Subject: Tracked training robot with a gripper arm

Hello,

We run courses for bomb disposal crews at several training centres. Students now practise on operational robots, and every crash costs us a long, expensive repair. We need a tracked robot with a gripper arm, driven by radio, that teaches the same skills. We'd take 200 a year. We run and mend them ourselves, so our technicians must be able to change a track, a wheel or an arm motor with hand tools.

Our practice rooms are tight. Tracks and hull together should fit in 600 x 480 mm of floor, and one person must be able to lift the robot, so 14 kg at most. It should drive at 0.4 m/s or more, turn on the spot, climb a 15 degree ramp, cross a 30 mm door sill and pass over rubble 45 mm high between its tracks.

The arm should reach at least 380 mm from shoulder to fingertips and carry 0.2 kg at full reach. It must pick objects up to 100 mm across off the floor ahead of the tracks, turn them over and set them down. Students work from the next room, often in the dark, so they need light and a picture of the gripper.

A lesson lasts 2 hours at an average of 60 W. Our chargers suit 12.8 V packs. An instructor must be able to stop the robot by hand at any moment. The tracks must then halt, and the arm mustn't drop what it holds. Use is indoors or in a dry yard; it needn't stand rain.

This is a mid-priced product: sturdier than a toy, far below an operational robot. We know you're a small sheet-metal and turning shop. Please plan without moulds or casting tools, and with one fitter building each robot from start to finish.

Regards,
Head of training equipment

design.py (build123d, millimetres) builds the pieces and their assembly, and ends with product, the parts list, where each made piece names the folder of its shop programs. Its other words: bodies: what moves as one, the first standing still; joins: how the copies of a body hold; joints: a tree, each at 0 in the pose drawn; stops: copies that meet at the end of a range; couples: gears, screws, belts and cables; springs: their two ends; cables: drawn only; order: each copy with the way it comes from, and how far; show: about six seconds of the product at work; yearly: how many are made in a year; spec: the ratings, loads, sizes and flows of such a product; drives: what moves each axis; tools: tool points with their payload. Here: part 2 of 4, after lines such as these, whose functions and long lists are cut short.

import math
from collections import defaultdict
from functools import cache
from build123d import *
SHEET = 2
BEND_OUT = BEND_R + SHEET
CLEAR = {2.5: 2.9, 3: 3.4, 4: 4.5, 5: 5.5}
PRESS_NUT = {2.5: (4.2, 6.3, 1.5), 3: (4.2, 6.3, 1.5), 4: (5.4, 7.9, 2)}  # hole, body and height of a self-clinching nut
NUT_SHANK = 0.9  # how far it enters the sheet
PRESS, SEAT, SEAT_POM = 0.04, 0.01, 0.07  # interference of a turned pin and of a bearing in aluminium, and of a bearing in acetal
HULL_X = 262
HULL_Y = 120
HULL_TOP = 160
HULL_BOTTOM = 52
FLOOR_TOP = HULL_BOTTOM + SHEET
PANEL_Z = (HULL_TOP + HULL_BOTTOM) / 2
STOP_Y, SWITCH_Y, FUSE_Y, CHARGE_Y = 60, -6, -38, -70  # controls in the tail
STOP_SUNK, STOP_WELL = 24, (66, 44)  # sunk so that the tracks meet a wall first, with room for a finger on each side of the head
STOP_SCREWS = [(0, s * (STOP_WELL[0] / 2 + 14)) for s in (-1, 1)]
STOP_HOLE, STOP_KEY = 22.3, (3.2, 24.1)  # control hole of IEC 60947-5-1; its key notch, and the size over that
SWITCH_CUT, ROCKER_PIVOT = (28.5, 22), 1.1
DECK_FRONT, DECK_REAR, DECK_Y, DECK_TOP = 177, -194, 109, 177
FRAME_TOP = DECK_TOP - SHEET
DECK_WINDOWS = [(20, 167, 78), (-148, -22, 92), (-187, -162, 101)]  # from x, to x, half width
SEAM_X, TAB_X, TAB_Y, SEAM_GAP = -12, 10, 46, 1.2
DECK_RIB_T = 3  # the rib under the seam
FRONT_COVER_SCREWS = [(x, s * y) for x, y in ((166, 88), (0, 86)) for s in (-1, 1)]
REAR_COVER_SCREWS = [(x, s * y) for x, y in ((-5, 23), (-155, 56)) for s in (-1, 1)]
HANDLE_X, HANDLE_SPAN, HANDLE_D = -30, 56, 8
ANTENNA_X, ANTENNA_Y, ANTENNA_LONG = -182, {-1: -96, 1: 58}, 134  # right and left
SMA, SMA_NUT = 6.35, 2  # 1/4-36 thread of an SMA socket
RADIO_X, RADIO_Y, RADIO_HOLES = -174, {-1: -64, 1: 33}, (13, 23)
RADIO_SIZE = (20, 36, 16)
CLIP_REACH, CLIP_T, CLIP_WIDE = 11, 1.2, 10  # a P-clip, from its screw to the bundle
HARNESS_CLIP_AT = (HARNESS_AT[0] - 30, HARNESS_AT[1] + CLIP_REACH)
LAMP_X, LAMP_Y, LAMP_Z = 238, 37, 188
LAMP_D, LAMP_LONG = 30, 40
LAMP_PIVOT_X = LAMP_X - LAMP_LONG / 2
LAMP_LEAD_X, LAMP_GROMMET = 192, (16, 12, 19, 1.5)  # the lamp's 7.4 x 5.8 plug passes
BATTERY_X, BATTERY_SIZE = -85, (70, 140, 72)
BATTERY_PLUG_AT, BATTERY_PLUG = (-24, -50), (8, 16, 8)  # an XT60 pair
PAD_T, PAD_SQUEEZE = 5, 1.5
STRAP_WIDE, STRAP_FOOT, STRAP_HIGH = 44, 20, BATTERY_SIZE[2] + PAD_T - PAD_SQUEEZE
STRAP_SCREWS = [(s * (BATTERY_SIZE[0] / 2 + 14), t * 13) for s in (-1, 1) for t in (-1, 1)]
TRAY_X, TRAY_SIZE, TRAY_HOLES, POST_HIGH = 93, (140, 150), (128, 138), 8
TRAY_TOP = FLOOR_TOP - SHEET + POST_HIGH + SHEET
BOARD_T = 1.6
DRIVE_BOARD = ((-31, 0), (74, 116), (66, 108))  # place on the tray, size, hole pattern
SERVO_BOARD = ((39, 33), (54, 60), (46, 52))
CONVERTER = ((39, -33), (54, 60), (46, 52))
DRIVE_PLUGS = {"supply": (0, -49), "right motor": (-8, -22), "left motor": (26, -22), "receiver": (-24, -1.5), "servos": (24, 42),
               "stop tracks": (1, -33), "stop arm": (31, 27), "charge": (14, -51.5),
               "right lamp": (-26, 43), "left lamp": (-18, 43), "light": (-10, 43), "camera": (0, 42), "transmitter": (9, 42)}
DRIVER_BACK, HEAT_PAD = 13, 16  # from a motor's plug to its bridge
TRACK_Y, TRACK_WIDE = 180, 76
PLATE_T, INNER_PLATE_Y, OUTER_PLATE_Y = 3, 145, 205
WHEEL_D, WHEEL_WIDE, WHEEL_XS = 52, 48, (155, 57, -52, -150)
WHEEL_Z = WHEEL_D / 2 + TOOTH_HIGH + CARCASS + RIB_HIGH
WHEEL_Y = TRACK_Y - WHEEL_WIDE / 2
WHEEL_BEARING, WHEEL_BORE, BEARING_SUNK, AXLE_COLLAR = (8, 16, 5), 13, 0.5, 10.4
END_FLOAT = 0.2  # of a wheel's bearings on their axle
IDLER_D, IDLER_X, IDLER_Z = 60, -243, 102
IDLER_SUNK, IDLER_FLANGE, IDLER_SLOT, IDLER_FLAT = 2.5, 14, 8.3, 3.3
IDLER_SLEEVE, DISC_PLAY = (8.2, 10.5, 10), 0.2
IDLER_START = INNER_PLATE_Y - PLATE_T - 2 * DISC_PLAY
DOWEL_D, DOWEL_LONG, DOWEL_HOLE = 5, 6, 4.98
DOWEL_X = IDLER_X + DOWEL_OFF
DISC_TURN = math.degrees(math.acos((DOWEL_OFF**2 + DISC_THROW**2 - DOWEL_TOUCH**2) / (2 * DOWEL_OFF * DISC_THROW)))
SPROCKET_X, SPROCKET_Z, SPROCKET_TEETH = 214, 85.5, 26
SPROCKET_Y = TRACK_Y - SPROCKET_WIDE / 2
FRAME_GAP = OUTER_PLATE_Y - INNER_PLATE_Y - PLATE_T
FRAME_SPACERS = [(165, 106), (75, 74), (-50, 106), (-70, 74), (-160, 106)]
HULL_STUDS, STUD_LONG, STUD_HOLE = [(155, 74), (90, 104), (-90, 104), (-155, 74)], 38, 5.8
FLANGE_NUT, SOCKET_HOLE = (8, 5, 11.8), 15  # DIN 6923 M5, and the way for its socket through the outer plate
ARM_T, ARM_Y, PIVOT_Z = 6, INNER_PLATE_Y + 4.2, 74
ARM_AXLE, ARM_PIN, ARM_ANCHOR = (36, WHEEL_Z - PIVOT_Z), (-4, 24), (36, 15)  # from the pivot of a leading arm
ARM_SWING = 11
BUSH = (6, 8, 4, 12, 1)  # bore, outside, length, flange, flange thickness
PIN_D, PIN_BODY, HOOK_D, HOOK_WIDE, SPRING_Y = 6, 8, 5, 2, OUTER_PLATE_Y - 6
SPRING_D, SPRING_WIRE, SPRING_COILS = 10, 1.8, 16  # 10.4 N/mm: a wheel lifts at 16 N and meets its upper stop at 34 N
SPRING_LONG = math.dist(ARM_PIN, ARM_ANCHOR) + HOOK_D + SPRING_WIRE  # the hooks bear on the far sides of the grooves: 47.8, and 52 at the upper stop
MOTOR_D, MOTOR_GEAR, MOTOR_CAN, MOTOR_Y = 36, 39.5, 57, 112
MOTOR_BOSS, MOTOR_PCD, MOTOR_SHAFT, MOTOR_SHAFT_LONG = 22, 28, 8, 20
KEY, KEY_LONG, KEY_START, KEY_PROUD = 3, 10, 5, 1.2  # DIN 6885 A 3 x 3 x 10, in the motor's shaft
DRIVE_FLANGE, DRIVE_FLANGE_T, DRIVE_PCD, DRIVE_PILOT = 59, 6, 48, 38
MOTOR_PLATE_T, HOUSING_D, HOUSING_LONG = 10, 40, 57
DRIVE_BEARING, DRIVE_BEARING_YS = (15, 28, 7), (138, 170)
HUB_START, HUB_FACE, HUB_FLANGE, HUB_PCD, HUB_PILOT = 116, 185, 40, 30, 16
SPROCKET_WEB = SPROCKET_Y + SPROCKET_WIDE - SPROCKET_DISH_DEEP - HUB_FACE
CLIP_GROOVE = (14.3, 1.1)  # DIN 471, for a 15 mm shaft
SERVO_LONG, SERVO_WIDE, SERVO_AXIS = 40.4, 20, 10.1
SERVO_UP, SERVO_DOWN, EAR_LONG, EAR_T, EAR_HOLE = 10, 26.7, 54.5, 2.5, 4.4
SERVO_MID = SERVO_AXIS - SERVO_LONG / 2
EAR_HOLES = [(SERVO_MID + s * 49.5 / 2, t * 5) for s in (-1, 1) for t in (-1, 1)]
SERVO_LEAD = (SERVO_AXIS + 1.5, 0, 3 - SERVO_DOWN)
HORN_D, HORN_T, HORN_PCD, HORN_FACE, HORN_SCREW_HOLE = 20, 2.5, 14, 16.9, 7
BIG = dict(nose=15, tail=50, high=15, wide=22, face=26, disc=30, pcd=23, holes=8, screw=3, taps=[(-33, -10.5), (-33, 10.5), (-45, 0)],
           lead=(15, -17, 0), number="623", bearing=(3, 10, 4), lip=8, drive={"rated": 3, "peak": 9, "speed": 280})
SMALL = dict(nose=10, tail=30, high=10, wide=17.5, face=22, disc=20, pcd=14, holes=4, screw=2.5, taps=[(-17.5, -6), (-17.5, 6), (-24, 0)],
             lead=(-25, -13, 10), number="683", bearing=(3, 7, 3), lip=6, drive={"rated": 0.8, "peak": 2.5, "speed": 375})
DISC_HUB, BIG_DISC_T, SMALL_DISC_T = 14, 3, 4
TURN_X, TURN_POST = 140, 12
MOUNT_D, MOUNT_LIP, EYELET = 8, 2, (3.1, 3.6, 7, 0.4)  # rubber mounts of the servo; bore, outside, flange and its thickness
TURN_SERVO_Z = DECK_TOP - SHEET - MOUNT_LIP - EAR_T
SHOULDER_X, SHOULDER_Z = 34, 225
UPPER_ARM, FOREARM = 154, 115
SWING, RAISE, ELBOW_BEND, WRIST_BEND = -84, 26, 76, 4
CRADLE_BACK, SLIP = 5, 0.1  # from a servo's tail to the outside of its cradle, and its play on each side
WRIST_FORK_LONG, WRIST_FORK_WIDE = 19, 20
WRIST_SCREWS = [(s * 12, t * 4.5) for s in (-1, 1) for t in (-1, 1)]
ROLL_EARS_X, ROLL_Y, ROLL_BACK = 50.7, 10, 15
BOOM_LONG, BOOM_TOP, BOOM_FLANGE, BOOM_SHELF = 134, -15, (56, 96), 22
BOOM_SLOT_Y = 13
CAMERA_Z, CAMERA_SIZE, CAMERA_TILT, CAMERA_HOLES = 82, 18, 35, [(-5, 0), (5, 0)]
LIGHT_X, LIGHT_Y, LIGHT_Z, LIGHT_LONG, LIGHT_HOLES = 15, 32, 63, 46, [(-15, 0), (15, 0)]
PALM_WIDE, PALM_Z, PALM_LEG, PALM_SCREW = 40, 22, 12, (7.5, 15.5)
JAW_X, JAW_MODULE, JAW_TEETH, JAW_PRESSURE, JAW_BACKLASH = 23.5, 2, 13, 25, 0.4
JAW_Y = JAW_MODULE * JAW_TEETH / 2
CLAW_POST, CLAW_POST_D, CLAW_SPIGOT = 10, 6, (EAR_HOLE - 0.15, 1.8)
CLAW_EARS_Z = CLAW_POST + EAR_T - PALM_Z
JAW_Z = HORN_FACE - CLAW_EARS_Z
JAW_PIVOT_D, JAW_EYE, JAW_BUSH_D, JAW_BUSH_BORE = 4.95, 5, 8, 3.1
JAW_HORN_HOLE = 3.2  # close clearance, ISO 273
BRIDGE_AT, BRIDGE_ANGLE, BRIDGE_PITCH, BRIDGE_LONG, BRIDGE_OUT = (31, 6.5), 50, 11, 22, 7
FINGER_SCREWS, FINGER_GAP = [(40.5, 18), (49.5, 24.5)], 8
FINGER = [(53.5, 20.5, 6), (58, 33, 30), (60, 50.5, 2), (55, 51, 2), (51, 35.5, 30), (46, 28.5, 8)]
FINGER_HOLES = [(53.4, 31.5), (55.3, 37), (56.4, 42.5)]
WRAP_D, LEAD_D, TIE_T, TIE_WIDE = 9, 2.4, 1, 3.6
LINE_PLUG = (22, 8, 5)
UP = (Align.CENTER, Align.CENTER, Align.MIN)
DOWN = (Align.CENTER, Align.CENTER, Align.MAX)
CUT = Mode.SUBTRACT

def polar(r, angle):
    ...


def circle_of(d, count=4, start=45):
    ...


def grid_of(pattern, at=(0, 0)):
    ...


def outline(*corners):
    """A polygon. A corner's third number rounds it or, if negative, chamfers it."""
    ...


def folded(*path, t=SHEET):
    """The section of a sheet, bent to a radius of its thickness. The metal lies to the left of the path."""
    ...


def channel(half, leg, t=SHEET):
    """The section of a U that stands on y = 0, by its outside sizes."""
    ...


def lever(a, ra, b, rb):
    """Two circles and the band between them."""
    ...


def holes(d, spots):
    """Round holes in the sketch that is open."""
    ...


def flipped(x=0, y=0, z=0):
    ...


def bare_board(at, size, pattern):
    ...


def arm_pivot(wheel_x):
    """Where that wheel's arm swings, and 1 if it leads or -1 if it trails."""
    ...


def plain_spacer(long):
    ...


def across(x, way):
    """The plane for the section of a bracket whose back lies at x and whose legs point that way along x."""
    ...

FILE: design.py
def make_wrist_idler_disc():
    seat, wide = SMALL["bearing"][1] - SEAT, SMALL["bearing"][2]
    with BuildPart() as disc:
        with BuildSketch(Plane.XZ):
            add(outline((seat / 2, 0, -0.3), (SMALL["disc"] / 2, 0, -0.3), (SMALL["disc"] / 2, SMALL_DISC_T, -0.3), (SMALL["lip"] / 2, SMALL_DISC_T), (SMALL["lip"] / 2, wide), (seat / 2, wide)))
        revolve(axis=Axis.Z)
        with Locations(*circle_of(SMALL["pcd"], SMALL["holes"], 0)):
            Hole(3 / 2)
    return disc.part


def make_wrist_fork():
    eye = SMALL["disc"] / 2 + 1
    with BuildPart() as fork:
        with BuildSketch(across(WRIST_FORK_LONG, -1)):
            add(channel(SMALL["face"] + SHEET, WRIST_FORK_LONG + eye + 1))
        extrude(amount=eye + 1, both=True)
        with BuildSketch(Plane.XZ):
            Circle(eye)
            Rectangle(WRIST_FORK_LONG + 1, WRIST_FORK_WIDE, align=(Align.MIN, Align.CENTER))
            holes(HORN_SCREW_HOLE, [(0, 0)])
            holes(CLEAR[3], circle_of(SMALL["pcd"], start=0))
        extrude(amount=SMALL["face"] + SHEET + 1, both=True, mode=Mode.INTERSECT)
        with Locations(*[Location((WRIST_FORK_LONG, y, z), (0, 90, 0)) for y, z in WRIST_SCREWS]):
            Hole(CLEAR[3] / 2, SHEET)
    return fork.part


def make_roll_cradle():
    """Screwed to the front of the wrist fork; two tabs take the ears of the roll servo."""
    mid, half, top = ROLL_Y + SERVO_MID, EAR_LONG / 2 + 7, WRIST_FORK_WIDE / 2
    with BuildPart() as cradle:
        with BuildSketch(Plane.XZ):
            add(folded((WRIST_FORK_LONG, top), (WRIST_FORK_LONG, -ROLL_BACK), (ROLL_EARS_X, -ROLL_BACK), (ROLL_EARS_X, top)))
        extrude(amount=half + 1, both=True)
        with BuildSketch():
            side = [(WRIST_FORK_LONG - 1, 18), (WRIST_FORK_LONG + 8, 18, 3), (ROLL_EARS_X - 10, half, 3), (ROLL_EARS_X + 1, half)]
            add(outline(*[(x, mid - y, *r) for x, y, *r in side], *[(x, mid + y, *r) for x, y, *r in side[::-1]]))
            with Locations((ROLL_EARS_X, mid)):
                RectangleRounded(2 * (BEND_OUT + 4), SERVO_LONG + 0.6, 3.5, mode=CUT)  # seat of a standard 40 x 20 servo
        extrude(amount=ROLL_BACK + 1, both=True, mode=Mode.INTERSECT)
        with Locations(*[Location((WRIST_FORK_LONG, y, z), (0, 90, 0)) for y, z in WRIST_SCREWS]):
            Hole(PRESS_NUT[3][0] / 2, SHEET)
        with Locations(*[Location((ROLL_EARS_X, ROLL_Y + y, z), (0, 90, 0)) for y, z in EAR_HOLES]):
            Hole(CLEAR[3] / 2, SHEET)
    return cradle.part


def make_camera_boom():
    """Shares the wrist's horn screws; its shelf carries the camera, and the flange at its front the light."""
    y, (start, end), eye = SMALL["face"] + SHEET, BOOM_FLANGE, SMALL["disc"] / 2 + 1
    edge = BOOM_TOP + BEND_OUT
    with BuildPart() as boom:
        with BuildSketch(Plane.XZ.offset(-y)):
            add(outline((eye, -eye, 10.9), (eye, 92, 40), (7, BOOM_LONG, 2), (-7, BOOM_LONG, 2), (edge, end + 2), (edge, start - 2), (-eye, -eye, 10.9)))
            holes(HORN_SCREW_HOLE, [(0, 0)])
            holes(CLEAR[3], circle_of(SMALL["pcd"], start=0))
        extrude(amount=-SHEET)
        with BuildSketch(Plane.XY.offset(LIGHT_Z - LIGHT_LONG / 2)):
            add(folded((eye - 1, y), (LIGHT_X, y), (LIGHT_X, LIGHT_Y + 4)))
        extrude(amount=LIGHT_LONG)
        with BuildSketch(Plane.YZ.offset(LIGHT_X)):
            with Locations(*[(LIGHT_Y, LIGHT_Z + along) for along, _ in LIGHT_HOLES]):
                Circle(CLEAR[2.5] / 2)
        extrude(amount=-SHEET, mode=CUT)
        with BuildSketch(Plane.XY.offset(start)):
            add(folded((edge + 1, y + SHEET), (BOOM_TOP, y + SHEET), (BOOM_TOP, y + SHEET - BOOM_SHELF)))
        extrude(amount=end - start)
        with BuildSketch(Plane.YZ.offset(BOOM_TOP)):
            with Locations((BOOM_SLOT_Y, (start + end) / 2)):
                SlotOverall(end - start - 8, CLEAR[2.5], rotation=90)
        extrude(amount=SHEET, mode=CUT)
    return boom.part


# ---------------------------------------------------------------- claw


def make_palm_bracket():
    with BuildPart() as bracket:
        with BuildSketch(Plane.XZ):
            add(folded((PALM_LEG, PALM_Z), (0, PALM_Z), (0, -PALM_Z), (PALM_LEG, -PALM_Z)))
        extrude(amount=PALM_WIDE / 2, both=True)
        with Locations(*[(PALM_SCREW[0], s * PALM_SCREW[1]) for s in (-1, 1)]):
            Hole(CLEAR[3] / 2)
        with BuildSketch(Plane.YZ):
            Circle(HORN_SCREW_HOLE / 2)
            with Locations(*circle_of(HORN_PCD)):
                Circle(CLEAR[3] / 2)
        extrude(amount=SHEET, mode=CUT)
    return bracket.part


def palm_outline(half):
    """A palm plate: two lugs for the bracket, and a body that reaches that far to each side."""
    side = [(PALM_LEG, 10.5, 1), (2, 10.5, 2), (2, PALM_WIDE / 2 + 0.5, 4), (PALM_LEG, PALM_WIDE / 2 + 0.5, 2), (PALM_LEG + 2, half, 2), (JAW_X + 10, half, 4), (JAW_X + 14.5, JAW_Y, 6)]
    with BuildSketch() as sketch:
        add(outline(*side, *[(x, -y, r) for x, y, r in side[::-1]]))
        holes(CLEAR[3], [(PALM_SCREW[0], s * PALM_SCREW[1]) for s in (-1, 1)])
    return sketch.sketch


def make_front_palm_plate():
    with BuildPart() as plate:
        with BuildSketch():
            add(palm_outline(26))
            holes(PRESS_NUT[3][0], [(JAW_X, -JAW_Y), (JAW_X, JAW_Y)])
            holes(3, [(17, -4), (17, 4)])
        extrude(amount=SHEET)
    return plate.part


CLAW_POSTS = [(JAW_X + y, -JAW_Y - x) for x, y in EAR_HOLES]


def make_rear_palm_plate():
    with BuildPart() as plate:
        with BuildSketch():
            add(palm_outline(32))
            holes(HORN_D + 1, [(JAW_X, -JAW_Y)])
            holes(PRESS_NUT[3][0], [(JAW_X, JAW_Y)])
            holes(EAR_HOLE, CLAW_POSTS)
        extrude(amount=SHEET)
    return plate.part


def make_claw_post():
    """Its spigots enter the rear palm plate and the servo's ear, and so set the distance between the jaws' gears."""
    spigot, long = CLAW_SPIGOT[0] / 2, CLAW_SPIGOT[1]
    end = [(3 / 2, -long), (spigot, -long, -0.3), (spigot, 0), (CLAW_POST_D / 2, 0)]
    with BuildPart() as post:
        with BuildSketch(Plane.XZ):
            add(outline(*end, *[(r, CLAW_POST - z, *edge) for r, z, *edge in end[::-1]]))
        revolve(axis=Axis.Z)
    return post.part


JAW_ROOT = JAW_Y - 1.25 * JAW_MODULE


def jaw_tooth():
    """One involute tooth on the +x side."""
    pressure = math.radians(JAW_PRESSURE)
    base, tip = JAW_Y * math.cos(pressure), JAW_Y + 0.9 * JAW_MODULE
    half = (math.pi * JAW_MODULE - JAW_BACKLASH) / (4 * JAW_Y) + math.tan(pressure) - pressure

    def flank(r, side):
        roll = math.acos(min(base / r, 1))
        return polar(r, side * math.degrees(half - math.tan(roll) + roll))

    with BuildSketch() as tooth:
        with BuildLine():
            for side in (-1, 1):
                Line(flank(JAW_ROOT - 1, side), flank(base, side))
                ThreePointArc(flank(base, side), flank((base + JAW_Y) / 2, side), flank(JAW_Y, side))
                ThreePointArc(flank(JAW_Y, side), flank((JAW_Y + tip) / 2, side), flank(tip, side))
            for r in (JAW_ROOT - 1, tip):
                Line(flank(r, -1), flank(r, 1))
        make_face()
    return tooth.sketch


BRIDGE_SCREWS = [tuple(Vector(BRIDGE_AT) + Vector(polar(s * BRIDGE_PITCH / 2, BRIDGE_ANGLE)))[:2] for s in (-1, 1)]


def jaw_plate(teeth, horn):
    """A jaw's side, with teeth at those pitches from the line to the other pivot."""
    with BuildPart() as plate:
        with BuildSketch():
            Circle(JAW_ROOT)
            add(outline((0, 0), (1.5, -10.3), (30, -4.5, 6), (44.5, 14.5, 20), *FINGER, (37, 22.5, 20), (21, 18.5, 20), (4, 9.5)))
            with Locations(*[Rot(0, 0, 180 + k * 360 / JAW_TEETH) for k in teeth]):
                add(jaw_tooth())
            holes(JAW_EYE, [(0, 0)])
            holes(CLEAR[3], BRIDGE_SCREWS + FINGER_SCREWS)
            holes(7, [(17.5, 1)])
            holes(4.8, [(21, 12)])
            holes(2, FINGER_HOLES)
            if horn:
                holes(JAW_HORN_HOLE, circle_of(HORN_PCD))
        extrude(amount=SHEET)
    return plate.part


def make_driven_jaw_plate():
    return jaw_plate((-3, -2, -1, 0, 1, 2), horn=True)


def make_second_jaw_plate():
    return jaw_plate((-2.5, -1.5, -0.5, 0.5, 1.5), horn=False)


def make_finger():
    with BuildPart() as finger:
        with BuildSketch():
            add(outline((39, 11.5, 4), *FINGER, (34, 19.5, 4)))
            holes(CLEAR[3], FINGER_SCREWS)
            holes(2, FINGER_HOLES)
        extrude(amount=SHEET)
    return finger.part


def make_jaw_bridge():
    """The slotted back of a jaw, between its two side plates."""
    with BuildPart() as bridge:
        with BuildSketch(Plane.YZ):
            add(folded((5, JAW_Z), (-BRIDGE_OUT, JAW_Z), (-BRIDGE_OUT, -JAW_Z), (5, -JAW_Z)))
        extrude(amount=BRIDGE_LONG / 2, both=True)
        with GridLocations(BRIDGE_PITCH, 0, 2, 1):
            Hole(CLEAR[3] / 2)
        with BuildSketch(Plane.XZ.offset(BRIDGE_OUT)):
            with GridLocations(9, 0, 2, 1):
                SlotOverall(35, 4, rotation=90)
        extrude(amount=-SHEET, mode=CUT)
    return bridge.part


def make_finger_spacer():
    return plain_spacer(FINGER_GAP)


JAW_BUSH_LONG = JAW_Z - PALM_Z + 0.6


def make_jaw_bush():
    collar = JAW_Z - PALM_Z - SHEET - 0.3
    with BuildPart() as bush:
        with BuildSketch(Plane.XZ):
            add(outline((JAW_BUSH_BORE / 2, 0), (JAW_BUSH_D / 2, 0), (JAW_BUSH_D / 2, collar), (JAW_PIVOT_D / 2, collar), (JAW_PIVOT_D / 2, JAW_BUSH_LONG, -0.2), (JAW_BUSH_BORE / 2, JAW_BUSH_LONG)))
        revolve(axis=Axis.Z)
    return bush.part


# ---------------------------------------------------------------- bought: fasteners and bearings


@cache
def make_screw(standard, d, long):
    """ISO 7380 button head or ISO 4762 cap head."""
    r, key = d / 2, {2.5: 1.5, 3: 2, 4: 2.5, 5: 3}[d]
    head, high = {"ISO7380": (0.95 * d, 0.55 * d), "ISO4762": (0.75 * d + 0.5, d)}[standard]
    with BuildPart() as screw:
        with BuildSketch(Plane.XZ):
            add(outline((0, -long), (r, -long, -0.12 * d), (r, 0), (0, 0)))
            if standard == "ISO4762":
                add(outline((0, 0), (head, 0), (head, high, -0.1 * d), (0, high)))
            if standard == "ISO7380":
                with BuildLine():
                    rim = Polyline((0.42 * d, high), (0, high), (0, 0), (head, 0), (head, 0.08 * d))
                    RadiusArc(rim @ 0, rim @ 1, d)
                make_face()
        revolve(axis=Axis.Z)
        with BuildSketch(Plane.XY.offset(high)):
            RegularPolygon((key + {"ISO7380": 0, "ISO4762": 0.5}[standard]) / 2, 6, major_radius=False)
        extrude(amount=-0.38 * d, mode=CUT)
    return screw.part


def make_stud(d, long):
    """Self-clinching; its head lies flush at z = 0."""
    with BuildPart() as pin:
        Cylinder(d / 2, long, align=UP)
        chamfer(pin.edges().group_by(Axis.Z)[-1], 0.12 * d)
    return pin.part


def make_flange_nut():
    flats, high, flange = FLANGE_NUT
    with BuildPart() as nut:
        add(make_hexagon(flats, high, 5))
        Cylinder(flange / 2, 1, align=UP)
        Hole(5 / 2)
    return nut.part


def make_hexagon(flats, high, bore):
    """A thin nut."""
    with BuildPart() as nut:
        with BuildSketch():
            RegularPolygon(flats / 2, 6, major_radius=False)
            Circle(bore / 2, mode=CUT)
        extrude(amount=high)
    return nut.part


def make_standoff(long):
    with BuildPart() as standoff:
        Cylinder(3.25, long, align=UP)
        chamfer(standoff.edges().filter_by(GeomType.CIRCLE), 0.44)
        with BuildSketch():
            RegularPolygon(5.5 / 2, 6, major_radius=False, rotation=30)
        extrude(amount=long, mode=Mode.INTERSECT)
        Hole(3 / 2)
    return standoff.part


def make_cable_tie(post, run):
    """Drawn tight round an arm post and the bundle that lies that far from its axis."""
    r, wrap = post[2] / 2, WRAP_D / 2 + 0.2
    with BuildPart() as tie:
        with BuildSketch():
            add(lever((0, 0), r + TIE_T, (-run, 0), wrap + TIE_T))
            with Locations((r, 0)):
                Rectangle(4, 5, align=(Align.MIN, Align.CENTER))
            add(lever((0, 0), r, (-run, 0), wrap), mode=CUT)
        extrude(amount=TIE_WIDE / 2, both=True)
    return tie.part


def make_p_clip():
    """Its screw is the z axis, and the bundle runs along x"""
    r = WRAP_D / 2
    with BuildPart() as clip:
        with BuildSketch(Plane.YZ):
            with Locations((CLIP_REACH, r + CLIP_T)):
                Circle(r + CLIP_T)
            with Locations((-4, 0)):
                Rectangle(CLIP_REACH + 4, 2 * CLIP_T, align=(Align.MIN, Align.MIN))
            holes(WRAP_D, [(CLIP_REACH, r + CLIP_T)])
        extrude(amount=CLIP_WIDE / 2, both=True)
        Hole(CLEAR[3] / 2)
    return clip.part


def make_line_plug():
    """A servo's plug, latched in the socket of its extension lead; the lead runs along z."""
    long, wide, thick = LINE_PLUG
    with BuildPart() as pair:
        Box(thick, wide, 0.6 * long, align=UP)
        Box(thick - 1, wide - 1, long, align=UP)
        with Locations((thick / 2 - 0.5, 0, long / 2)):
            Box(1.5, 2.5, long / 3, align=(Align.MIN, Align.CENTER, Align.MIN))
        Hole(LEAD_D / 2)
    return pair.part


def make_servo_mount():
    """A rubber grommet in the servo's ear, which lies on z = 0."""
    bore, waist, r = EYELET[1] / 2, EAR_HOLE / 2, MOUNT_D / 2
    with BuildPart() as mount:
        with BuildSketch(Plane.XZ):
            add(outline((bore, -MOUNT_LIP), (r, -MOUNT_LIP, 0.6), (r, 0), (waist, 0), (waist, EAR_T), (r, EAR_T), (r, EAR_T + MOUNT_LIP, 0.6), (bore, EAR_T + MOUNT_LIP)))
        revolve(axis=Axis.Z)
    return mount.part


def make_servo_eyelet():
    """It reaches into the cover and seats on the press nut, so that the screw tightens on metal and leaves the rubber free"""
    bore, outside, flange, t = EYELET
    with BuildPart() as eyelet:
        Cylinder(outside / 2, EAR_T + 2 * MOUNT_LIP + SHEET - NUT_SHANK, align=UP)
        Cylinder(flange / 2, t, align=DOWN)
        Hole(bore / 2)
    return eyelet.part


def make_lock_nut():
    with BuildPart() as nut:
        add(make_hexagon(5.5, 2.4, 3))
        with Locations((0, 0, 2.4)):
            Cone(2.6, 2.2, 1.6, align=UP)
        Hole(3 / 2)
    return nut.part


def make_press_nut(d):
    shank, body, high = PRESS_NUT[d]
    with BuildPart() as nut:
        Cylinder(body / 2, high, align=UP)
        Cylinder(shank / 2, NUT_SHANK, align=DOWN)
        Hole(d / 2)
    return nut.part


def make_sleeve(bore, outside, long):
    """A washer, a clinch standoff or the inner ring of a bearing."""
    with BuildPart() as sleeve:
        Cylinder(outside / 2, long, align=UP)
        Hole(bore / 2)
    return sleeve.part


def bearing_land(bore, outside, wide):
    return bore + 0.32 * (outside - bore)


def make_inner_ring(size):
    return make_sleeve(size[0], bearing_land(*size), size[2])


def make_outer_ring(size):
    """With its balls and seals, which lie a little below the faces."""
    _, outside, wide = size
    seal, land = bearing_land(*size) / 2 + 0.05, outside / 2 - 0.1 * (outside - size[0])
    with BuildPart() as ring:
        with BuildSketch(Plane.XZ):
            Polygon((seal, 0.3), (land, 0.3), (land, 0), (outside / 2, 0), (outside / 2, wide), (land, wide), (land, wide - 0.3), (seal, wide - 0.3), align=None)
        revolve(axis=Axis.Z)
    return ring.part


def make_dowel():
    with BuildPart() as dowel:
        Cylinder(DOWEL_D / 2, DOWEL_LONG, align=UP)
        chamfer(dowel.edges().filter_by(GeomType.CIRCLE), 0.5)
    return dowel.part


def make_pivot_bush():
    bore, outside, long, flange, t = BUSH
    with BuildPart() as bush:
        with BuildSketch(Plane.XZ):
            add(outline((bore / 2, t - long), (outside / 2, t - long, -0.3), (outside / 2, 0), (flange / 2, 0), (flange / 2, t), (bore / 2, t, -0.3)))
        revolve(axis=Axis.Z)
    return bush.part


def make_circlip():
    """DIN 471, 15 x 1."""
    with BuildPart() as ring:
        with BuildSketch():
            with Locations((0, 0.4)):
                Circle(8.9)
            with Locations((0, -8.2)):
                RectangleRounded(10, 4, 1)
            Circle(CLIP_GROOVE[0] / 2, mode=CUT)
            Rectangle(3.3, 15, align=(Align.CENTER, Align.MAX), mode=CUT)
            holes(1.7, [(-3.3, -8.4), (3.3, -8.4)])
        extrude(amount=1)
    return ring.part


def make_grommet(hole, bore, flange, lip):
    with BuildPart() as grommet:
        with BuildSketch(Plane.XZ):
            add(outline((bore / 2, lip), (bore / 2, -SHEET - lip), (flange / 2, -SHEET - lip, 0.4 * lip), (flange / 2, -SHEET), (hole / 2, -SHEET), (hole / 2, 0), (flange / 2, 0), (flange / 2, lip, 0.4 * lip)))
        revolve(axis=Axis.Z)
    return grommet.part


# ---------------------------------------------------------------- bought: motors and servos


def make_gearmotor():
    end = -MOTOR_GEAR - MOTOR_CAN
    with BuildPart() as motor:
        with BuildSketch(Plane.XZ):
            add(outline((0, end - 2), (5.7, end - 2), (5.7, end), (MOTOR_D / 2 - 0.1, end, 1), (MOTOR_D / 2 - 0.1, -MOTOR_GEAR - 0.6), (MOTOR_D / 2 - 0.6, -MOTOR_GEAR - 0.6),
                        (MOTOR_D / 2 - 0.6, -MOTOR_GEAR), (MOTOR_D / 2, -MOTOR_GEAR), (MOTOR_D / 2, 0, -0.4), (MOTOR_BOSS / 2, 0), (MOTOR_BOSS / 2, 2.5), (0, 2.5)))
        revolve(axis=Axis.Z)
        Hole(MOTOR_SHAFT / 2 + 0.1, 7)
        with Locations(*circle_of(MOTOR_PCD)):
            Hole(3 / 2, 7)
        with Locations((12, 0, end - 2.5), (-12, 0, end - 2.5)):
            Box(0.5, 3.2, 7)  # terminals
    return motor.part


def make_gearmotor_shaft():
    """With its key."""
    with BuildPart() as shaft:
        with Locations((0, 0, -7)):
            Cylinder(MOTOR_SHAFT / 2, MOTOR_SHAFT_LONG + 7, align=UP)
        chamfer(shaft.edges().group_by(Axis.Z)[-1], 0.4)
        with BuildSketch(Plane.YZ):
            with Locations((0, KEY_START + KEY_LONG / 2)):
                SlotOverall(KEY_LONG, KEY - 0.02, rotation=90)
        extrude(amount=MOTOR_SHAFT / 2 + KEY_PROUD)
    return shaft.part


def make_servo_case():
    """The underside of its ears lies on z = 0, and the output on the z axis."""
    with BuildPart() as case:
        with BuildSketch(Plane.XY.offset(-SERVO_DOWN)):
            with Locations((SERVO_MID, 0)):
                RectangleRounded(SERVO_LONG, SERVO_WIDE, 1)
        extrude(amount=SERVO_UP + SERVO_DOWN)
        with BuildSketch(Plane.XY.offset(-2), Plane.XY.offset(-21)):  # seams between lid, middle and floor
            with Locations((SERVO_MID, 0)):
                Rectangle(SERVO_LONG + 1, SERVO_WIDE + 1)
                RectangleRounded(SERVO_LONG - 0.6, SERVO_WIDE - 0.6, 1, mode=CUT)
        extrude(amount=0.4, mode=CUT)
        with BuildSketch():
            with Locations((SERVO_MID, 0)):
                RectangleRounded(EAR_LONG + 1, SERVO_WIDE - 1, 1.6)
            holes(EAR_HOLE, EAR_HOLES)
        extrude(amount=EAR_T)
        with BuildSketch(Plane.XY.offset(SERVO_UP)):
            Circle(6.5)
            with Locations((-8, 0)):
                Circle(5)
        extrude(amount=1.6)
        with Locations((0, 0, SERVO_UP + 1.6)):
            Hole(3.05, 6)
        with Locations(SERVO_LEAD):
            Box(2, 5.5, 3, align=(Align.MAX, Align.CENTER, Align.CENTER))  # the lead's grommet
    return case.part


def make_servo_output():
    """The 25-tooth shaft with its disc horn and centre screw."""
    with BuildPart() as output:
        with BuildSketch(Plane.XZ):
            Polygon((0, SERVO_UP - 4.4), (2.95, SERVO_UP - 4.4), (2.95, SERVO_UP + 2), (4.5, SERVO_UP + 2), (4.5, HORN_FACE - HORN_T), (HORN_D / 2, HORN_FACE - HORN_T),
                    (HORN_D / 2, HORN_FACE), (3, HORN_FACE), (3, HORN_FACE - 1), (2.5, HORN_FACE - 1), (2, HORN_FACE - 0.2), (0, HORN_FACE - 0.2), align=None)
        revolve(axis=Axis.Z)
        with Locations(*circle_of(HORN_PCD)):
            Hole(3 / 2)
    return output.part


def disc_start(servo):
    """Where a double-shaft servo's discs begin, from its middle."""
    return servo["face"] - (BIG_DISC_T if servo is BIG else SMALL_DISC_T)


def make_twin_case(servo):
    """A double-shaft servo: the output leaves toward +y, and a boss on the other side takes the idler's bearing."""
    long, mid = servo["nose"] + servo["tail"], (servo["nose"] - servo["tail"]) / 2
    with BuildPart() as case:
        with BuildSketch(Plane.XZ):
            with Locations((mid, 0)):
                RectangleRounded(long, 2 * servo["high"], 2)
        extrude(amount=servo["wide"], both=True)
        with BuildSketch(Plane.XZ.offset(-0.35 * servo["wide"]), Plane.XZ.offset(0.6 * servo["wide"])):  # seams between lid, middle and floor
            with Locations((mid, 0)):
                Rectangle(long + 1, 2 * servo["high"] + 1)
                RectangleRounded(long - 0.6, 2 * servo["high"] - 0.6, 2, mode=CUT)
        extrude(amount=0.4, mode=CUT)
        with Locations(Location((0, -servo["wide"], 0), (90, 0, 0))):
            Cylinder(bearing_land(*servo["bearing"]) / 2, disc_start(servo) - servo["wide"], align=UP)
            Hole(3 / 2, 7)
        with Locations(Location((0, servo["wide"], 0), (90, 0, 0))):
            Hole(3.1, 6)
        with Locations(*[Location((x, s * servo["wide"], z), (90, 0, 0)) for x, z in servo["taps"] for s in (-1, 1)]):
            Hole(servo["screw"] / 2, 6)
        with Locations(servo["lead"]):
            Box(3, 5.5, 3)  # the lead's grommet
    return case.part


def make_twin_output(servo):
    """Its shaft and driven disc, with the centre screw."""
    start, face, r = disc_start(servo), servo["face"], servo["disc"] / 2
    top = face + SHEET * (servo is BIG)
    hub = [(DISC_HUB / 2, face), (DISC_HUB / 2, top, -0.3)] if servo is BIG else []
    with BuildPart() as output:
        with BuildSketch():
            add(outline((0, servo["wide"] - 6), (3, servo["wide"] - 6), (3, start), (r, start), (r, face, -0.3), *hub, (3.2, top), (3.2, top - 1.5), (2.8, top - 1.5), (2, top - 0.2), (0, top - 0.2)))
        revolve(axis=Axis.Y)
        with Locations(*[Location((x, face, z), (90, 0, 0)) for x, z in circle_of(servo["pcd"], servo["holes"], 0)]):
            Hole(3 / 2)
    return output.part


# ---------------------------------------------------------------- bought: electrical units


def make_battery():
    with BuildPart() as pack:
        Box(*BATTERY_SIZE, align=UP)
        fillet(pack.edges(), 4)
        with Locations((*BATTERY_PLUG_AT, BATTERY_SIZE[2])):
            Box(*BATTERY_PLUG, align=UP)
            with Locations((0, 0, BATTERY_PLUG[2])):
                add(plug_nose(0.8), mode=CUT)
    return pack.part

def plug_nose(wall):
    """Two corners are cut off, so that it goes in one way only."""
    x, y = BATTERY_PLUG[0] / 2 - wall, BATTERY_PLUG[1] / 2 - wall
    return extrude(outline((-x, -y, -2), (x, -y, -2), (x, y), (-x, y)), amount=-7, mode=Mode.PRIVATE)


def make_battery_plug():
    with BuildPart() as plug:
        Box(*BATTERY_PLUG, align=UP)
        add(plug_nose(0.8 - PRESS / 2))
    return plug.part


def make_thermal_pad():
    with BuildPart() as pad:
        Box(HEAT_PAD, HEAT_PAD, POST_HIGH - SHEET + 0.5, align=UP)
    return pad.part


def make_converter():
    """A step-down module: board, two finned sinks, coil, capacitors and a terminal block at each end."""
    long, wide = CONVERTER[1]
    with BuildPart() as module:
        add(bare_board(*CONVERTER))
        with Locations((0, 0, BOARD_T)):
            with GridLocations(long - 12, 0, 2, 1):
                Box(10, 38, 20, align=UP)
                with GridLocations(0, 6, 1, 6):
                    with Locations((0, 0, 6)):
                        Box(10, 3, 14, align=UP, mode=CUT)
            Cylinder(10, 13, align=UP)
            with GridLocations(18, 29, 2, 2):
                Cylinder(4, 15, align=UP)
            with GridLocations(0, wide - 10, 1, 2):
                Box(19, 9, 13, align=UP)
    return module.part


def make_radio():
    """A receiver or transmitter in its case; its top lies on z = 0."""
    with BuildPart() as radio:
        Box(*RADIO_SIZE, align=DOWN)
        fillet(radio.edges().filter_by(Axis.Z), 2)
        with Locations(*grid_of(RADIO_HOLES)):
            Hole(3 / 2, 6)
        with Locations((0, 8, -RADIO_SIZE[2])):
            Cylinder(2.5, 4, align=DOWN)  # aerial plug
        with Locations((0, -9, -RADIO_SIZE[2])):
            Box(5, 10, 4, align=DOWN)  # keyed supply and signal plug
    return radio.part


def make_antenna_socket():
    with BuildPart() as socket:
        with Locations((0, 0, -SHEET - 2)):
            add(make_hexagon(8, 2, 1))
        with Locations((0, 0, -12)):
            Cylinder(2, 10, align=UP)
        with Locations((0, 0, -SHEET - 2)):
            Cylinder(SMA / 2, 12, align=UP)
    return socket.part


def make_antenna():
    """It stands on its socket's nut."""
    long = ANTENNA_LONG - SMA_NUT
    with BuildPart() as antenna:
        with BuildSketch(Plane.XZ):
            add(outline((SMA / 2, 0), (5.2, 0, -0.5), (5.2, 11), (4.6, 11), (4.6, 12), (5.5, 12), (5.5, 27), (5, 27), (5, 28), (6.3, 30), (5.2, long, 4), (0, long), (0, 7), (SMA / 2, 7)))
        revolve(axis=Axis.Z)
    return antenna.part


def make_headlamp():
    """It shines along +z, and swivels between two flats at the origin."""
    half, r = LAMP_LONG / 2, LAMP_D / 2
    with BuildPart() as lamp:
        with BuildSketch(Plane.XZ):
            add(outline((0, -half), (r - 5, -half), (r, 8 - half), (r, half - 9), (r + 1, half - 8), (r + 1, half, -0.8), (r - 3, half), (r - 3, half - 3), (0, half - 3)))
        revolve(axis=Axis.Z)
        with Locations(Location((0, 0, 0), (90, 0, 0))):
            Cylinder(5, LAMP_D)
        with Locations(Location((0, r, 0), (90, 0, 0)), Location((0, -r, 0), (90, 0, 0))):
            Hole(3 / 2, 6)
    return lamp.part


def make_headlamp_lens():
    with BuildPart() as lens:
        with Locations((0, 0, LAMP_LONG / 2 - 3)):
            Cylinder(LAMP_D / 2 - 3, 4, align=UP)
        fillet(lens.edges().group_by(Axis.Z)[-1], 0.9)
    return lens.part


def make_camera():
    """It hangs by its top, z = 0, and looks down and toward -x."""
    size = CAMERA_SIZE
    with BuildPart() as camera:
        Box(size, size, size - 4, align=DOWN)
        fillet(camera.edges().filter_by(Axis.Z), 2)
        with Locations(Location((1, 0, -8), (0, CAMERA_TILT, 0))):
            Cylinder(6, 14, align=DOWN)
            with Locations((0, 0, -14)):
                Hole(4, 1)
        with Locations(*CAMERA_HOLES):
            Hole(2.5 / 2, 5)
    return camera.part


def make_work_light():
    with BuildPart() as light:
        Box(LIGHT_LONG, 7, 6, align=UP)
        fillet(light.edges().group_by(Axis.Z)[-1], 2)
        with Locations(*LIGHT_HOLES):
            Hole(2.5 / 2, 5)
    return light.part


def make_stop_body():
    """Collar and threaded neck; the panel's front is z = 0."""
    with BuildPart() as body:
        Cylinder(29.5 / 2, 11, align=UP)
        fillet(body.edges().group_by(Axis.Z)[-1], 1.2)
        Cylinder(22 / 2, 13, align=DOWN)
        Box(STOP_KEY[1] - STOP_HOLE / 2 - 0.3, STOP_KEY[0] - 0.2, SHEET - 0.2, align=(Align.MIN, Align.CENTER, Align.MAX))  # key against turning
        with Locations((0, 0, 11)):
            Hole(9.15, 6)
    return body.part


def make_stop_head():
    with BuildPart() as head:
        with BuildSketch(Plane.XZ):
            add(outline((0, 10), (9, 10), (9, 20), (15, 20, 1.5), (15, 39, 9), (0, 39)))
        revolve(axis=Axis.Z)
    return head.part


def make_stop_contacts():
    with BuildPart() as contacts:
        with Locations((0, 0, -13)):
            Box(29.5, 29.5, 6, align=DOWN)
        with Locations((-5, 0, -19), (5, 0, -19)):
            Box(9.7, 38, 28, align=DOWN)
        with Locations(*[(x, y, -47) for x, y in grid_of((10, 28))]):
            Hole(3.2, 2)  # terminal screws
    return contacts.part


def make_switch_housing():
    long, wide = SWITCH_CUT
    with BuildPart() as housing:
        Box(31, 25, 2.2, align=UP)
        Box(long - 0.3, wide - 0.3, 17, align=DOWN)
        with BuildSketch(Plane.XZ):  # snap wedges
            Polygon((long / 2 - 0.2, -SHEET), (long / 2 + 0.55, -SHEET), (long / 2 - 0.2, -11), align=None)
            mirror(about=Plane.YZ)
        extrude(amount=5, both=True)
        with Locations((0, 0, -5.6)):
            Box(long - 2.3, wide - 1.7, 8, align=UP, mode=CUT)
        with Locations(Location((0, 0, ROCKER_PIVOT), (90, 0, 0))):
            Cylinder(0.65, wide - 0.8, mode=CUT)
        with Locations((0, 0, -17), (10, 0, -17)):
            Box(0.8, 6.3, 9, align=DOWN)  # push-on tabs
    return housing.part


def make_switch_rocker():
    r, wide = SWITCH_CUT[0] / 2 - 1.3, SWITCH_CUT[1]
    with BuildPart() as rocker:
        with BuildSketch(Plane.XZ):
            Circle(r)
            Polygon((0, 1.4), (r, 3.2), (r, -2), (-r, -2), (-r, 3.2), align=None, mode=Mode.INTERSECT)
        extrude(amount=wide / 2 - 1, both=True)
        Cylinder(0.6, wide - 0.9, rotation=(90, 0, 0))
    return rocker.part


def make_panel_socket(flange, high, deep, mouth):
    """A fuse holder or a barrel socket with an M12 neck and two solder tags."""
    with BuildPart() as socket:
        Cylinder(flange / 2, high, align=UP)
        chamfer(socket.edges().group_by(Axis.Z)[-1], 0.5)
        Cylinder(12 / 2, deep, align=DOWN)
        with Locations((0, 0, high)):
            Hole(mouth / 2, 10) if mouth else Box(flange - 4, 1.2, 3, mode=CUT)
        with Locations((0, -3, -deep), (0, 3, -deep)):
            Box(3, 0.5, 5, align=DOWN)
    return socket.part


# ---------------------------------------------------------------- where each copy sits, and the step at which it goes in

places, bodies = defaultdict(list), defaultdict(list, hull=[])
order, joins, joints, stops, couples, springs, drives = [], [], [], [], [], [], []
HERE, FLIP = Location(), flipped()
X, Y, Z = (1, 0, 0), (0, 1, 0), (0, 0, 1)
BACK, RIGHT, BELOW = (-1, 0, 0), (0, -1, 0), (0, 0, -1)


def point(frame, *xyz):
    return [round(v, 4) for v in (frame * Pos(*xyz)).position]


def heading(frame, way):
    return [round(v, 6) for v in (frame * Pos(*way)).position - frame.position]


def on(frame, spots, z=0):
    return [frame * Pos(*spot, z) for spot in spots]


def under(frame, spots, z=0):
    return [place * FLIP for place in on(frame, spots, z)]


def facing(side, x, out, z):
    """A place that far out on the left (1) or right (-1), with its z pointing outward."""
    return Plane((x, side * out, z), X, (0, side, 0)).location


def upright(side, x, out, z, thick, way=1):
    """The place of a plate that stands on edge from that far out; its x points forward (1) or back (-1)."""
    return Pos(x, side * (out + thick / 2), z) * Rot(0, 0, 90 - 90 * way) * Plane.XZ.location * Pos(0, 0, -thick / 2)


def copy_of(piece, body, place):
    places[piece].append(place)
    bodies[body].append(f"{piece}-{len(places[piece])}")
    return bodies[body][-1]


def put(steps, names, way, travel, **how):
    steps.append({"put": names, **(how or ({"from": list(way), "travel": travel} if steps else {}))})


def fit(steps, piece, body, where, come=Z, travel=20, into=None, by="press", **how):
    """Places copies of a piece, which come from that way of its own, and joins them to another."""
    where = where if isinstance(where, list) else [where]
    names = [copy_of(piece, body, place) for place in where]
    put(steps, names, heading(where[0], come), travel, **how)
    joins.extend([name, into, by] for name in names if into)
    return names[0]


def screws(steps, d, long, body, where, kind="Button"):
    return fit(steps, f"{kind} screw M{d}x{long}", body, where, travel=long + 2)


def reach_in(piece, where, come, back, into=None):
    """Each copy is let down through the front or the middle deck window, and set in place from that far back."""
    for place in where:
        step = Vector(heading(place, come)) * back
        x, y, _ = place.position + step
        start, end, _ = DECK_WINDOWS[x < 0]
        fit(order, piece, "hull", place, into=into, path=[list(step), [(start + end) / 2 - x, -y, 0], [0, 0, 140]])


def unit(steps, parts, way, travel=20, **how):
    """The parts of one bought unit, each as piece, body and place, go in together."""
    names = [copy_of(*part) for part in parts]
    put(steps, names, way, travel, **how)
    return names


def bearing(steps, size, inner_body, outer_body, place, come=Z, into=None):
    rings = unit(steps, [(f"Bearing {size} inner ring", inner_body, place), (f"Bearing {size} outer ring", outer_body, place)], heading(place, come))
    joins.extend([[rings[1], into, "press"]] if into else [])
    return rings


def bring(steps, name, aside, way, travel=60, **how):
    """Puts in what was built aside."""
    order.append({"group": name, "steps": aside})
    put(steps, ["@" + name], way, travel, **how)


def hinge(name, base, frame, axis=Z, **more):
    joints.append({"name": name, "type": "hinge", "on": base, "moves": name, "at": point(frame, 0, 0, 0), "axis": heading(frame, axis), **more})


def build_hull():
    deck, lamps = [], [(LAMP_PIVOT_X, side * LAMP_Y) for side in (-1, 1)]
    tub = fit(order, "Hull tub", "hull", HERE)
    fit(order, "Clinch standoff", "hull", on(HERE, grid_of(TRAY_HOLES, (TRAY_X, 0)), HULL_BOTTOM), BELOW, 10, tub)
    for side in (-1, 1):
        fit(order, "Hull stud", "hull", [facing(side, x, HULL_Y - SHEET, z) for x, z in HULL_STUDS], BELOW, STUD_LONG + 2, tub)
    shell = fit(order, "Hull shell", "hull", HERE, Y, 2 * HULL_Y + 5, tub, "weld")
    reach_in("Press nut M4", under(HERE, lamps, HULL_TOP - SHEET), Z, 10, shell)
    frame = fit(deck, "Deck frame", "hull", HERE, into=shell, by="weld")
    fit(deck, "Press nut M3", "hull", under(HERE, FRONT_COVER_SCREWS + REAR_COVER_SCREWS, FRAME_TOP - SHEET), travel=5, into=frame)
    fit(deck, "Deck rib", "hull", Plane((SEAM_X - DECK_RIB_T / 2, 0, HULL_TOP), Y, X).location, RIGHT, into=frame, by="weld")
    bring(order, "deck frame", deck, Z, 20)
    fit(order, "Lamp grommet", "hull", on(HERE, [(LAMP_LEAD_X, y) for _, y in lamps], HULL_TOP), travel=6, into=shell, by="snap")
    fit(order, "Lamp bracket", "hull", on(HERE, lamps, HULL_TOP))
    screws(order, 4, 8, "hull", on(HERE, lamps, HULL_TOP + SHEET))
    for side, (x, y) in zip((-1, 1), lamps):
        place = Location((x, y, LAMP_Z), (0, 90, 0))
        unit(order, [("Headlamp", "hull", place), ("Headlamp lens", "hull", place)], Z, 30)
        for leg in (-1, 1):  # the lamp is aimed by hand and then clamped by these
            screws(order, 3, 6, "hull", Pos(x, y, 0) * facing(leg, 0, LAMP_D / 2 + SHEET, LAMP_Z))
    return shell


def build_drive(side, name):
    """The gearmotor goes in through the front window, and its bearing housing comes from outside."""
    def at(out):
        return facing(side, SPROCKET_X, out, SPROCKET_Z)

    body, motor, hub = f"{name} sprocket", [], []
    gearmotor = unit(motor, [("Gearmotor", "hull", at(MOTOR_Y)), ("Gearmotor shaft", body, at(MOTOR_Y))], Z)
    fit(motor, "Motor plate", "hull", at(MOTOR_Y), travel=25)
    screws(motor, 3, 16, "hull", on(at(MOTOR_Y + MOTOR_PLATE_T), circle_of(MOTOR_PCD)))
    bring(order, f"{name} motor", motor, None, path=[[0, -16 * side, 0], [-115, 0, 0], [0, -50 * side, 0], [0, 0, 130]])
    housing = fit(hub, "Drive housing", "hull", at(HULL_Y))
    inner = [bearing(hub, "6902", body, "hull", at(out), come, housing)[0] for out, come in zip(DRIVE_BEARING_YS, (BELOW, Z))]
    shaft = fit(hub, "Hub shaft", body, at(HUB_START), travel=60)
    joins.extend([ring, shaft, "press"] for ring in inner)  # a js5 push fit between shoulder and circlip
    fit(hub, "Circlip", body, at(DRIVE_BEARING_YS[0] - 1), BELOW, 25, shaft, "snap")  # spread with pliers
    bring(order, f"{name} hub", hub, (0, side, 0), 25)
    fit(order, "Button screw M4x16", "hull", on(at(HULL_Y + DRIVE_FLANGE_T), circle_of(DRIVE_PCD)), travel=85)
    hinge(body, "hull", facing(1, SPROCKET_X, side * TRACK_Y, SPROCKET_Z))
    drives.append({"joint": body, "by": gearmotor, "rated": 1.5, "peak": 2.4, "speed": 660})  # the peak is set by the bridge's 3.2 A limit


def build_sprocket(side, name):
    body, aside, web = f"{name} sprocket", [], facing(side, SPROCKET_X, HUB_FACE, SPROCKET_Z)
    sprocket = fit(aside, "Sprocket", body, facing(side, SPROCKET_X, SPROCKET_Y, SPROCKET_Z))
    fit(aside, "Sprocket sleeve", body, on(web, circle_of(HUB_PCD)), travel=30, into=sprocket)
    bring(order, body, aside, (0, side, 0), 70)
    fit(order, "Sprocket plate", body, web * Pos(0, 0, SPROCKET_WEB))
    screws(order, 4, 20, body, on(web, circle_of(HUB_PCD), SPROCKET_WEB + PLATE_T), "Cap")
    return sprocket


def build_wheel(steps, piece, name, carrier, side, x, z, sunk=BEARING_SUNK, way=1):
    """A road wheel or idler, with its two bearings, slides onto its axle."""
    aside = []
    wheel = fit(aside, piece, name, facing(side, x, WHEEL_Y, z))
    for out, come in ((WHEEL_Y + sunk, BELOW), (WHEEL_Y + WHEEL_WIDE - sunk - WHEEL_BEARING[2], Z)):
        bearing(aside, "688", carrier, name, facing(side, x, out, z), come, wheel)
    bring(steps, name, aside, (0, side * way, 0), 70)
    hinge(name, carrier, facing(1, x, side * TRACK_Y, z))
    return wheel


def build_track_frame(side, name):
    """Both side plates, with arms, wheels, springs and idler between them, are built on the bench."""
    def at(out, x=0, z=0):
        return facing(side, x, out, z)

    def each(out, spots, turn=HERE):
        return [at(out, x, z) * turn for x, z in spots]

    def cam(out):
        return at(out, IDLER_X, IDLER_Z) * Rot(0, 0, side * DISC_TURN)

    frame, outer, idler, wheels, pins, outward = [], [], [], {}, [], (0, side, 0)
    stations = [(x, *arm_pivot(x)) for x in WHEEL_XS]
    pivots = [(pivot, PIVOT_Z) for _, pivot, _ in stations]
    anchors = [(pivot + way * ARM_ANCHOR[0], PIVOT_Z + ARM_ANCHOR[1]) for _, pivot, way in stations]
    between, outside = INNER_PLATE_Y + PLATE_T, OUTER_PLATE_Y + PLATE_T
    inner_plate = fit(frame, "Inner side plate", "hull", upright(side, 0, INNER_PLATE_Y, 0, PLATE_T))
    fit(frame, "Pivot bush", "hull", each(between, pivots), travel=6, into=inner_plate)  # sold oversize and drawn as pressed in
    fit(frame, "Dowel", "hull", at(between, DOWEL_X, IDLER_Z) * FLIP, travel=6, into=inner_plate)
    fit(frame, "Frame spacer", "hull", each(between, FRAME_SPACERS))
    screws(frame, 5, 12, "hull", each(INNER_PLATE_Y, FRAME_SPACERS, FLIP))
    # With its outer screw slackened, the axle turns and slides 15 mm in its slots
    fit(idler, "Idler axle", "hull", cam(IDLER_START))
    wheels[f"{name} idler"] = build_wheel(idler, "Idler", f"{name} idler", "hull", side, IDLER_X, IDLER_Z, IDLER_SUNK, -1)
    fit(idler, "Idler sleeve", "hull", cam(WHEEL_Y + IDLER_SUNK - IDLER_SLEEVE[2]), BELOW)
    bring(frame, f"{name} idler axle", idler, outward, 20)
    fit(frame, "Tension disc", "hull", cam(IDLER_START), BELOW, 6)
    screws(frame, 5, 10, "hull", cam(IDLER_START) * FLIP)  # it seats on the axle's end, and stays tight for good
    for k, (x, pivot, way) in enumerate(stations, 1):
        body, aside, pin_at = f"{name} arm {k}", [], (pivot + way * ARM_PIN[0], PIVOT_Z + ARM_PIN[1])
        arm = fit(aside, "Swing arm", body, upright(side, pivot, ARM_Y, PIVOT_Z, ARM_T, way))
        fit(aside, "Arm pivot", body, at(ARM_Y, pivot, PIVOT_Z), into=arm)
        fit(aside, "Stub axle", body, at(ARM_Y, x, WHEEL_Z), into=arm)
        pins.append((body, fit(aside, "Spring pin", body, at(ARM_Y, *pin_at), into=arm), pin_at))
        joints.append({"name": body, "type": "hinge", "on": "hull", "moves": body, "at": [pivot, side * TRACK_Y, PIVOT_Z], "axis": [0, -way, 0], "range": [0, ARM_SWING]})
        wheels[f"{name} wheel {k}"] = build_wheel(aside, "Road wheel", f"{name} wheel {k}", body, side, x, WHEEL_Z)
        screws(aside, 5, 10, body, at(WHEEL_Y + WHEEL_WIDE - BEARING_SUNK + END_FLOAT, x, WHEEL_Z))
        bring(frame, body, aside, outward)
    # Each spring's eye slides onto its pin before the outer plate; the other eye is drawn over the anchor's head once that plate is on
    for (body, pin, pin_at), anchor in zip(pins, anchors):
        start, end = (at(SPRING_Y, *spot).position for spot in (pin_at, anchor))
        place = Plane(start, (end - start).cross(Vector(Y)), end - start).location * Pos(0, 0, -(HOOK_D + SPRING_WIRE) / 2)
        springs.append({"copy": copy_of("Spring", "hull", place), "from": [body, point(place, 0, 0, 0)], "to": ["hull", point(place, 0, 0, SPRING_LONG)]})
        put(frame, [springs[-1]["copy"]], outward, 20)
        stops.extend({"joint": body, "at": angle, "between": [pin, inner_plate]} for angle in (0, ARM_SWING))
    outer_plate = fit(outer, "Side plate", "hull", upright(side, 0, OUTER_PLATE_Y, 0, PLATE_T))
    fit(outer, "Pivot bush", "hull", each(OUTER_PLATE_Y, pivots, FLIP), travel=6, into=outer_plate)
    fit(outer, "Spring anchor", "hull", each(OUTER_PLATE_Y, anchors), BELOW)
    screws(outer, 3, 8, "hull", each(outside, anchors))
    fit(outer, "Dowel", "hull", at(OUTER_PLATE_Y, DOWEL_X, IDLER_Z), travel=6, into=outer_plate)
    bring(frame, f"{name} outer plate", outer, outward, 20)
    screws(frame, 5, 12, "hull", each(outside, FRAME_SPACERS))
    fit(frame, "Tension disc", "hull", cam(outside), travel=6)
    screws(frame, 5, 10, "hull", cam(outside + PLATE_T))
    fit(order, "Hull spacer", "hull", each(HULL_Y, HULL_STUDS), travel=STUD_LONG)
    bring(order, f"{name} track frame", frame, outward, 90)
    fit(order, "Flange nut M5", "hull", each(between, HULL_STUDS), travel=FRAME_GAP + 10)
    return wheels


def build_running_gear(side, name):
    """With the idler forward and no sprocket, the track drops over the frame. The sprocket then goes in under the lugs, which takes 19 of the 22 mm of slack, and the idler is drawn back."""
    build_drive(side, name)
    wheels = build_track_frame(side, name)
    track = fit(order, "Track", "hull", Pos(0, side * TRACK_Y, 0) * Plane.XZ.location, in_place="wound")
    sprocket = build_sprocket(side, name)
    couples.extend({"follows": joint, "drive": f"{name} sprocket", "between": [wheel, sprocket], "belt": track} for joint, wheel in wheels.items())


def tail(y):
    """A control in the tail panel."""
    return Plane((-HULL_X, y, PANEL_Z), Z, BACK).location


STOP_AT = tail(STOP_Y) * Pos(0, 0, -STOP_SUNK)


def build_stop_button():
    aside, inside = [], tail(STOP_Y) * flipped(z=-SHEET)
    hat = fit(aside, "Stop bracket", "hull", inside)
    fit(aside, "Press nut M4", "hull", on(inside, STOP_SCREWS, SHEET), travel=5, into=hat)
    stop = unit(aside, [("Stop button body", "hull", STOP_AT), ("Stop button head", "stop button", STOP_AT)], BACK, 40)
    fit(aside, "Stop button nut", "hull", STOP_AT * flipped(z=-SHEET))
    fit(aside, "Stop button contacts", "hull", STOP_AT, BELOW)
    bring(order, "stop button", aside, None, path=[[20, 0, 0], [0, -STOP_Y, 0], [130, 0, 0], [0, 0, 140]])
    screws(order, 4, 8, "hull", on(tail(STOP_Y), STOP_SCREWS))
    # It latches when pressed, and a twist frees it; only the push is listed
    joints.append({"name": "stop button", "type": "slide", "on": "hull", "moves": "stop button", "at": point(STOP_AT, 0, 0, 20), "axis": list(X), "range": [0, 5], "holds_by": stop})


def build_electrics(shell):
    build_stop_button()
    rocker = tail(SWITCH_Y) * Pos(0, 0, ROCKER_PIVOT)
    switch = unit(order, [("Main switch housing", "hull", tail(SWITCH_Y)), ("Main switch rocker", "main switch", rocker * Rot(0, -8, 0))], BACK, 30)
    joins.append([switch[0], shell, "snap"])
    hinge("main switch", "hull", rocker, Y, range=[0, 16], holds_by=switch)
    for piece, y in (("Fuse holder", FUSE_Y), ("Charge socket", CHARGE_Y)):
        fit(order, piece, "hull", tail(y), travel=40)
        reach_in("Panel nut", [tail(y) * flipped(z=-SHEET)], Z, 40)
    cell, strap, tray = Pos(BATTERY_X, 0, FLOOR_TOP), [], []
    pack = fit(order, "Battery", "hull", cell, travel=130)
    hat = fit(strap, "Battery strap", "hull", cell)
    fit(strap, "Press nut M4", "hull", on(cell, STRAP_SCREWS, SHEET), travel=5, into=hat)
    fit(strap, "Battery pad", "hull", cell * Pos(0, 0, STRAP_HIGH - PAD_T), BELOW, 80, hat, "glue")
    bring(order, "battery strap", strap, Z, 130)
    screws(order, 4, 8, "hull", under(cell, STRAP_SCREWS, -SHEET))
    fit(order, "Battery plug", "hull", cell * Pos(*BATTERY_PLUG_AT, BATTERY_SIZE[2] + BATTERY_PLUG[2]), into=pack)  # its sprung contacts hold it
    deck = Pos(TRAY_X, 0, TRAY_TOP - SHEET)
    plate = fit(tray, "Board tray", "hull", deck)
    bridges = [(x - DRIVER_BACK, y) for x, y in (DRIVE_PLUGS["right motor"], DRIVE_PLUGS["left motor"])]
    fit(tray, "Thermal pad", "hull", on(deck * Pos(*DRIVE_BOARD[0]), bridges, SHEET), into=plate, by="glue")
    for piece, (at, _, pattern) in (("Drive board", DRIVE_BOARD), ("Servo board", SERVO_BOARD), ("Converter", CONVERTER)):
        fit(tray, "Clinch standoff", "hull", on(deck, grid_of(pattern, at)), BELOW, 10, plate)
        fit(tray, piece, "hull", deck * Pos(*at, POST_HIGH))
        screws(tray, 3, 6, "hull", on(deck, grid_of(pattern, at), POST_HIGH + BOARD_T))
    bring(order, "board tray", tray, Z, 125)
    screws(order, 3, 6, "hull", on(deck, grid_of(TRAY_HOLES), SHEET))


def build_rear_cover():
    aside, top = [], Pos(0, 0, DECK_TOP)
    fit(aside, "Rear cover", "hull", Pos(0, 0, FRAME_TOP))
    fit(aside, "Handle", "hull", top * Pos(HANDLE_X, 0))
    screws(aside, 4, 8, "hull", under(top, [(HANDLE_X, side * HANDLE_SPAN / 2) for side in (-1, 1)], -SHEET))
    for side, piece in ((-1, "Control receiver"), (1, "Video transmitter")):
        radio = Pos(RADIO_X, RADIO_Y[side], FRAME_TOP) * Rot(0, 0, 90 - 90 * side)
        fit(aside, piece, "hull", radio, BELOW)
        screws(aside, 3, 6, "hull", on(radio, grid_of(RADIO_HOLES), SHEET))
    masts = [(ANTENNA_X, y) for y in ANTENNA_Y.values()]
    fit(aside, "Antenna socket", "hull", on(top, masts), BELOW)
    fit(aside, "Antenna nut", "hull", on(top, masts))
    fit(aside, "Antenna", "hull", on(top, masts, SMA_NUT))
    bring(order, "rear cover", aside, Z, 30)
    screws(order, 3, 8, "hull", on(top, REAR_COVER_SCREWS))


TURRET = Pos(TURN_X, 0, 0) * Rot(0, 0, SWING)
SHOULDER = TURRET * Pos(SHOULDER_X, 0, SHOULDER_Z)
UPPER = SHOULDER * Rot(0, -RAISE, 0)
FORE = UPPER * Pos(UPPER_ARM, 0, 0) * Rot(0, ELBOW_BEND, 0)
WRIST = FORE * Pos(FOREARM, 0, 0) * Rot(0, WRIST_BEND, 0)
CLAW = WRIST * Pos(ROLL_EARS_X + HORN_FACE, ROLL_Y, 0)
TURN_SERVO = Pos(TURN_X, 0, TURN_SERVO_Z)
ROLL_SERVO = WRIST * Plane((ROLL_EARS_X, ROLL_Y, 0), Y, X).location
CLAW_SERVO = CLAW * Plane((JAW_X, -JAW_Y, CLAW_EARS_Z), RIGHT, BELOW).location
ALONG = Rot(0, 90, 0)  # turns a piece's z along its link
STANDARD, STRONG = {"rated": 0.7, "peak": 2, "speed": 375}, {"rated": 1.05, "peak": 3.2, "speed": 375}
DECK_CLIP = Pos(*HARNESS_CLIP_AT, FRAME_TOP - TURN_POST) * FLIP
SHOULDER_CLIP = SHOULDER * facing(-1, BIG["taps"][-1][0], BIG["wide"] + SLIP + SHEET + FINGER_GAP, 0)
bench = []  # the front cover and all that stands on it are built on the bench
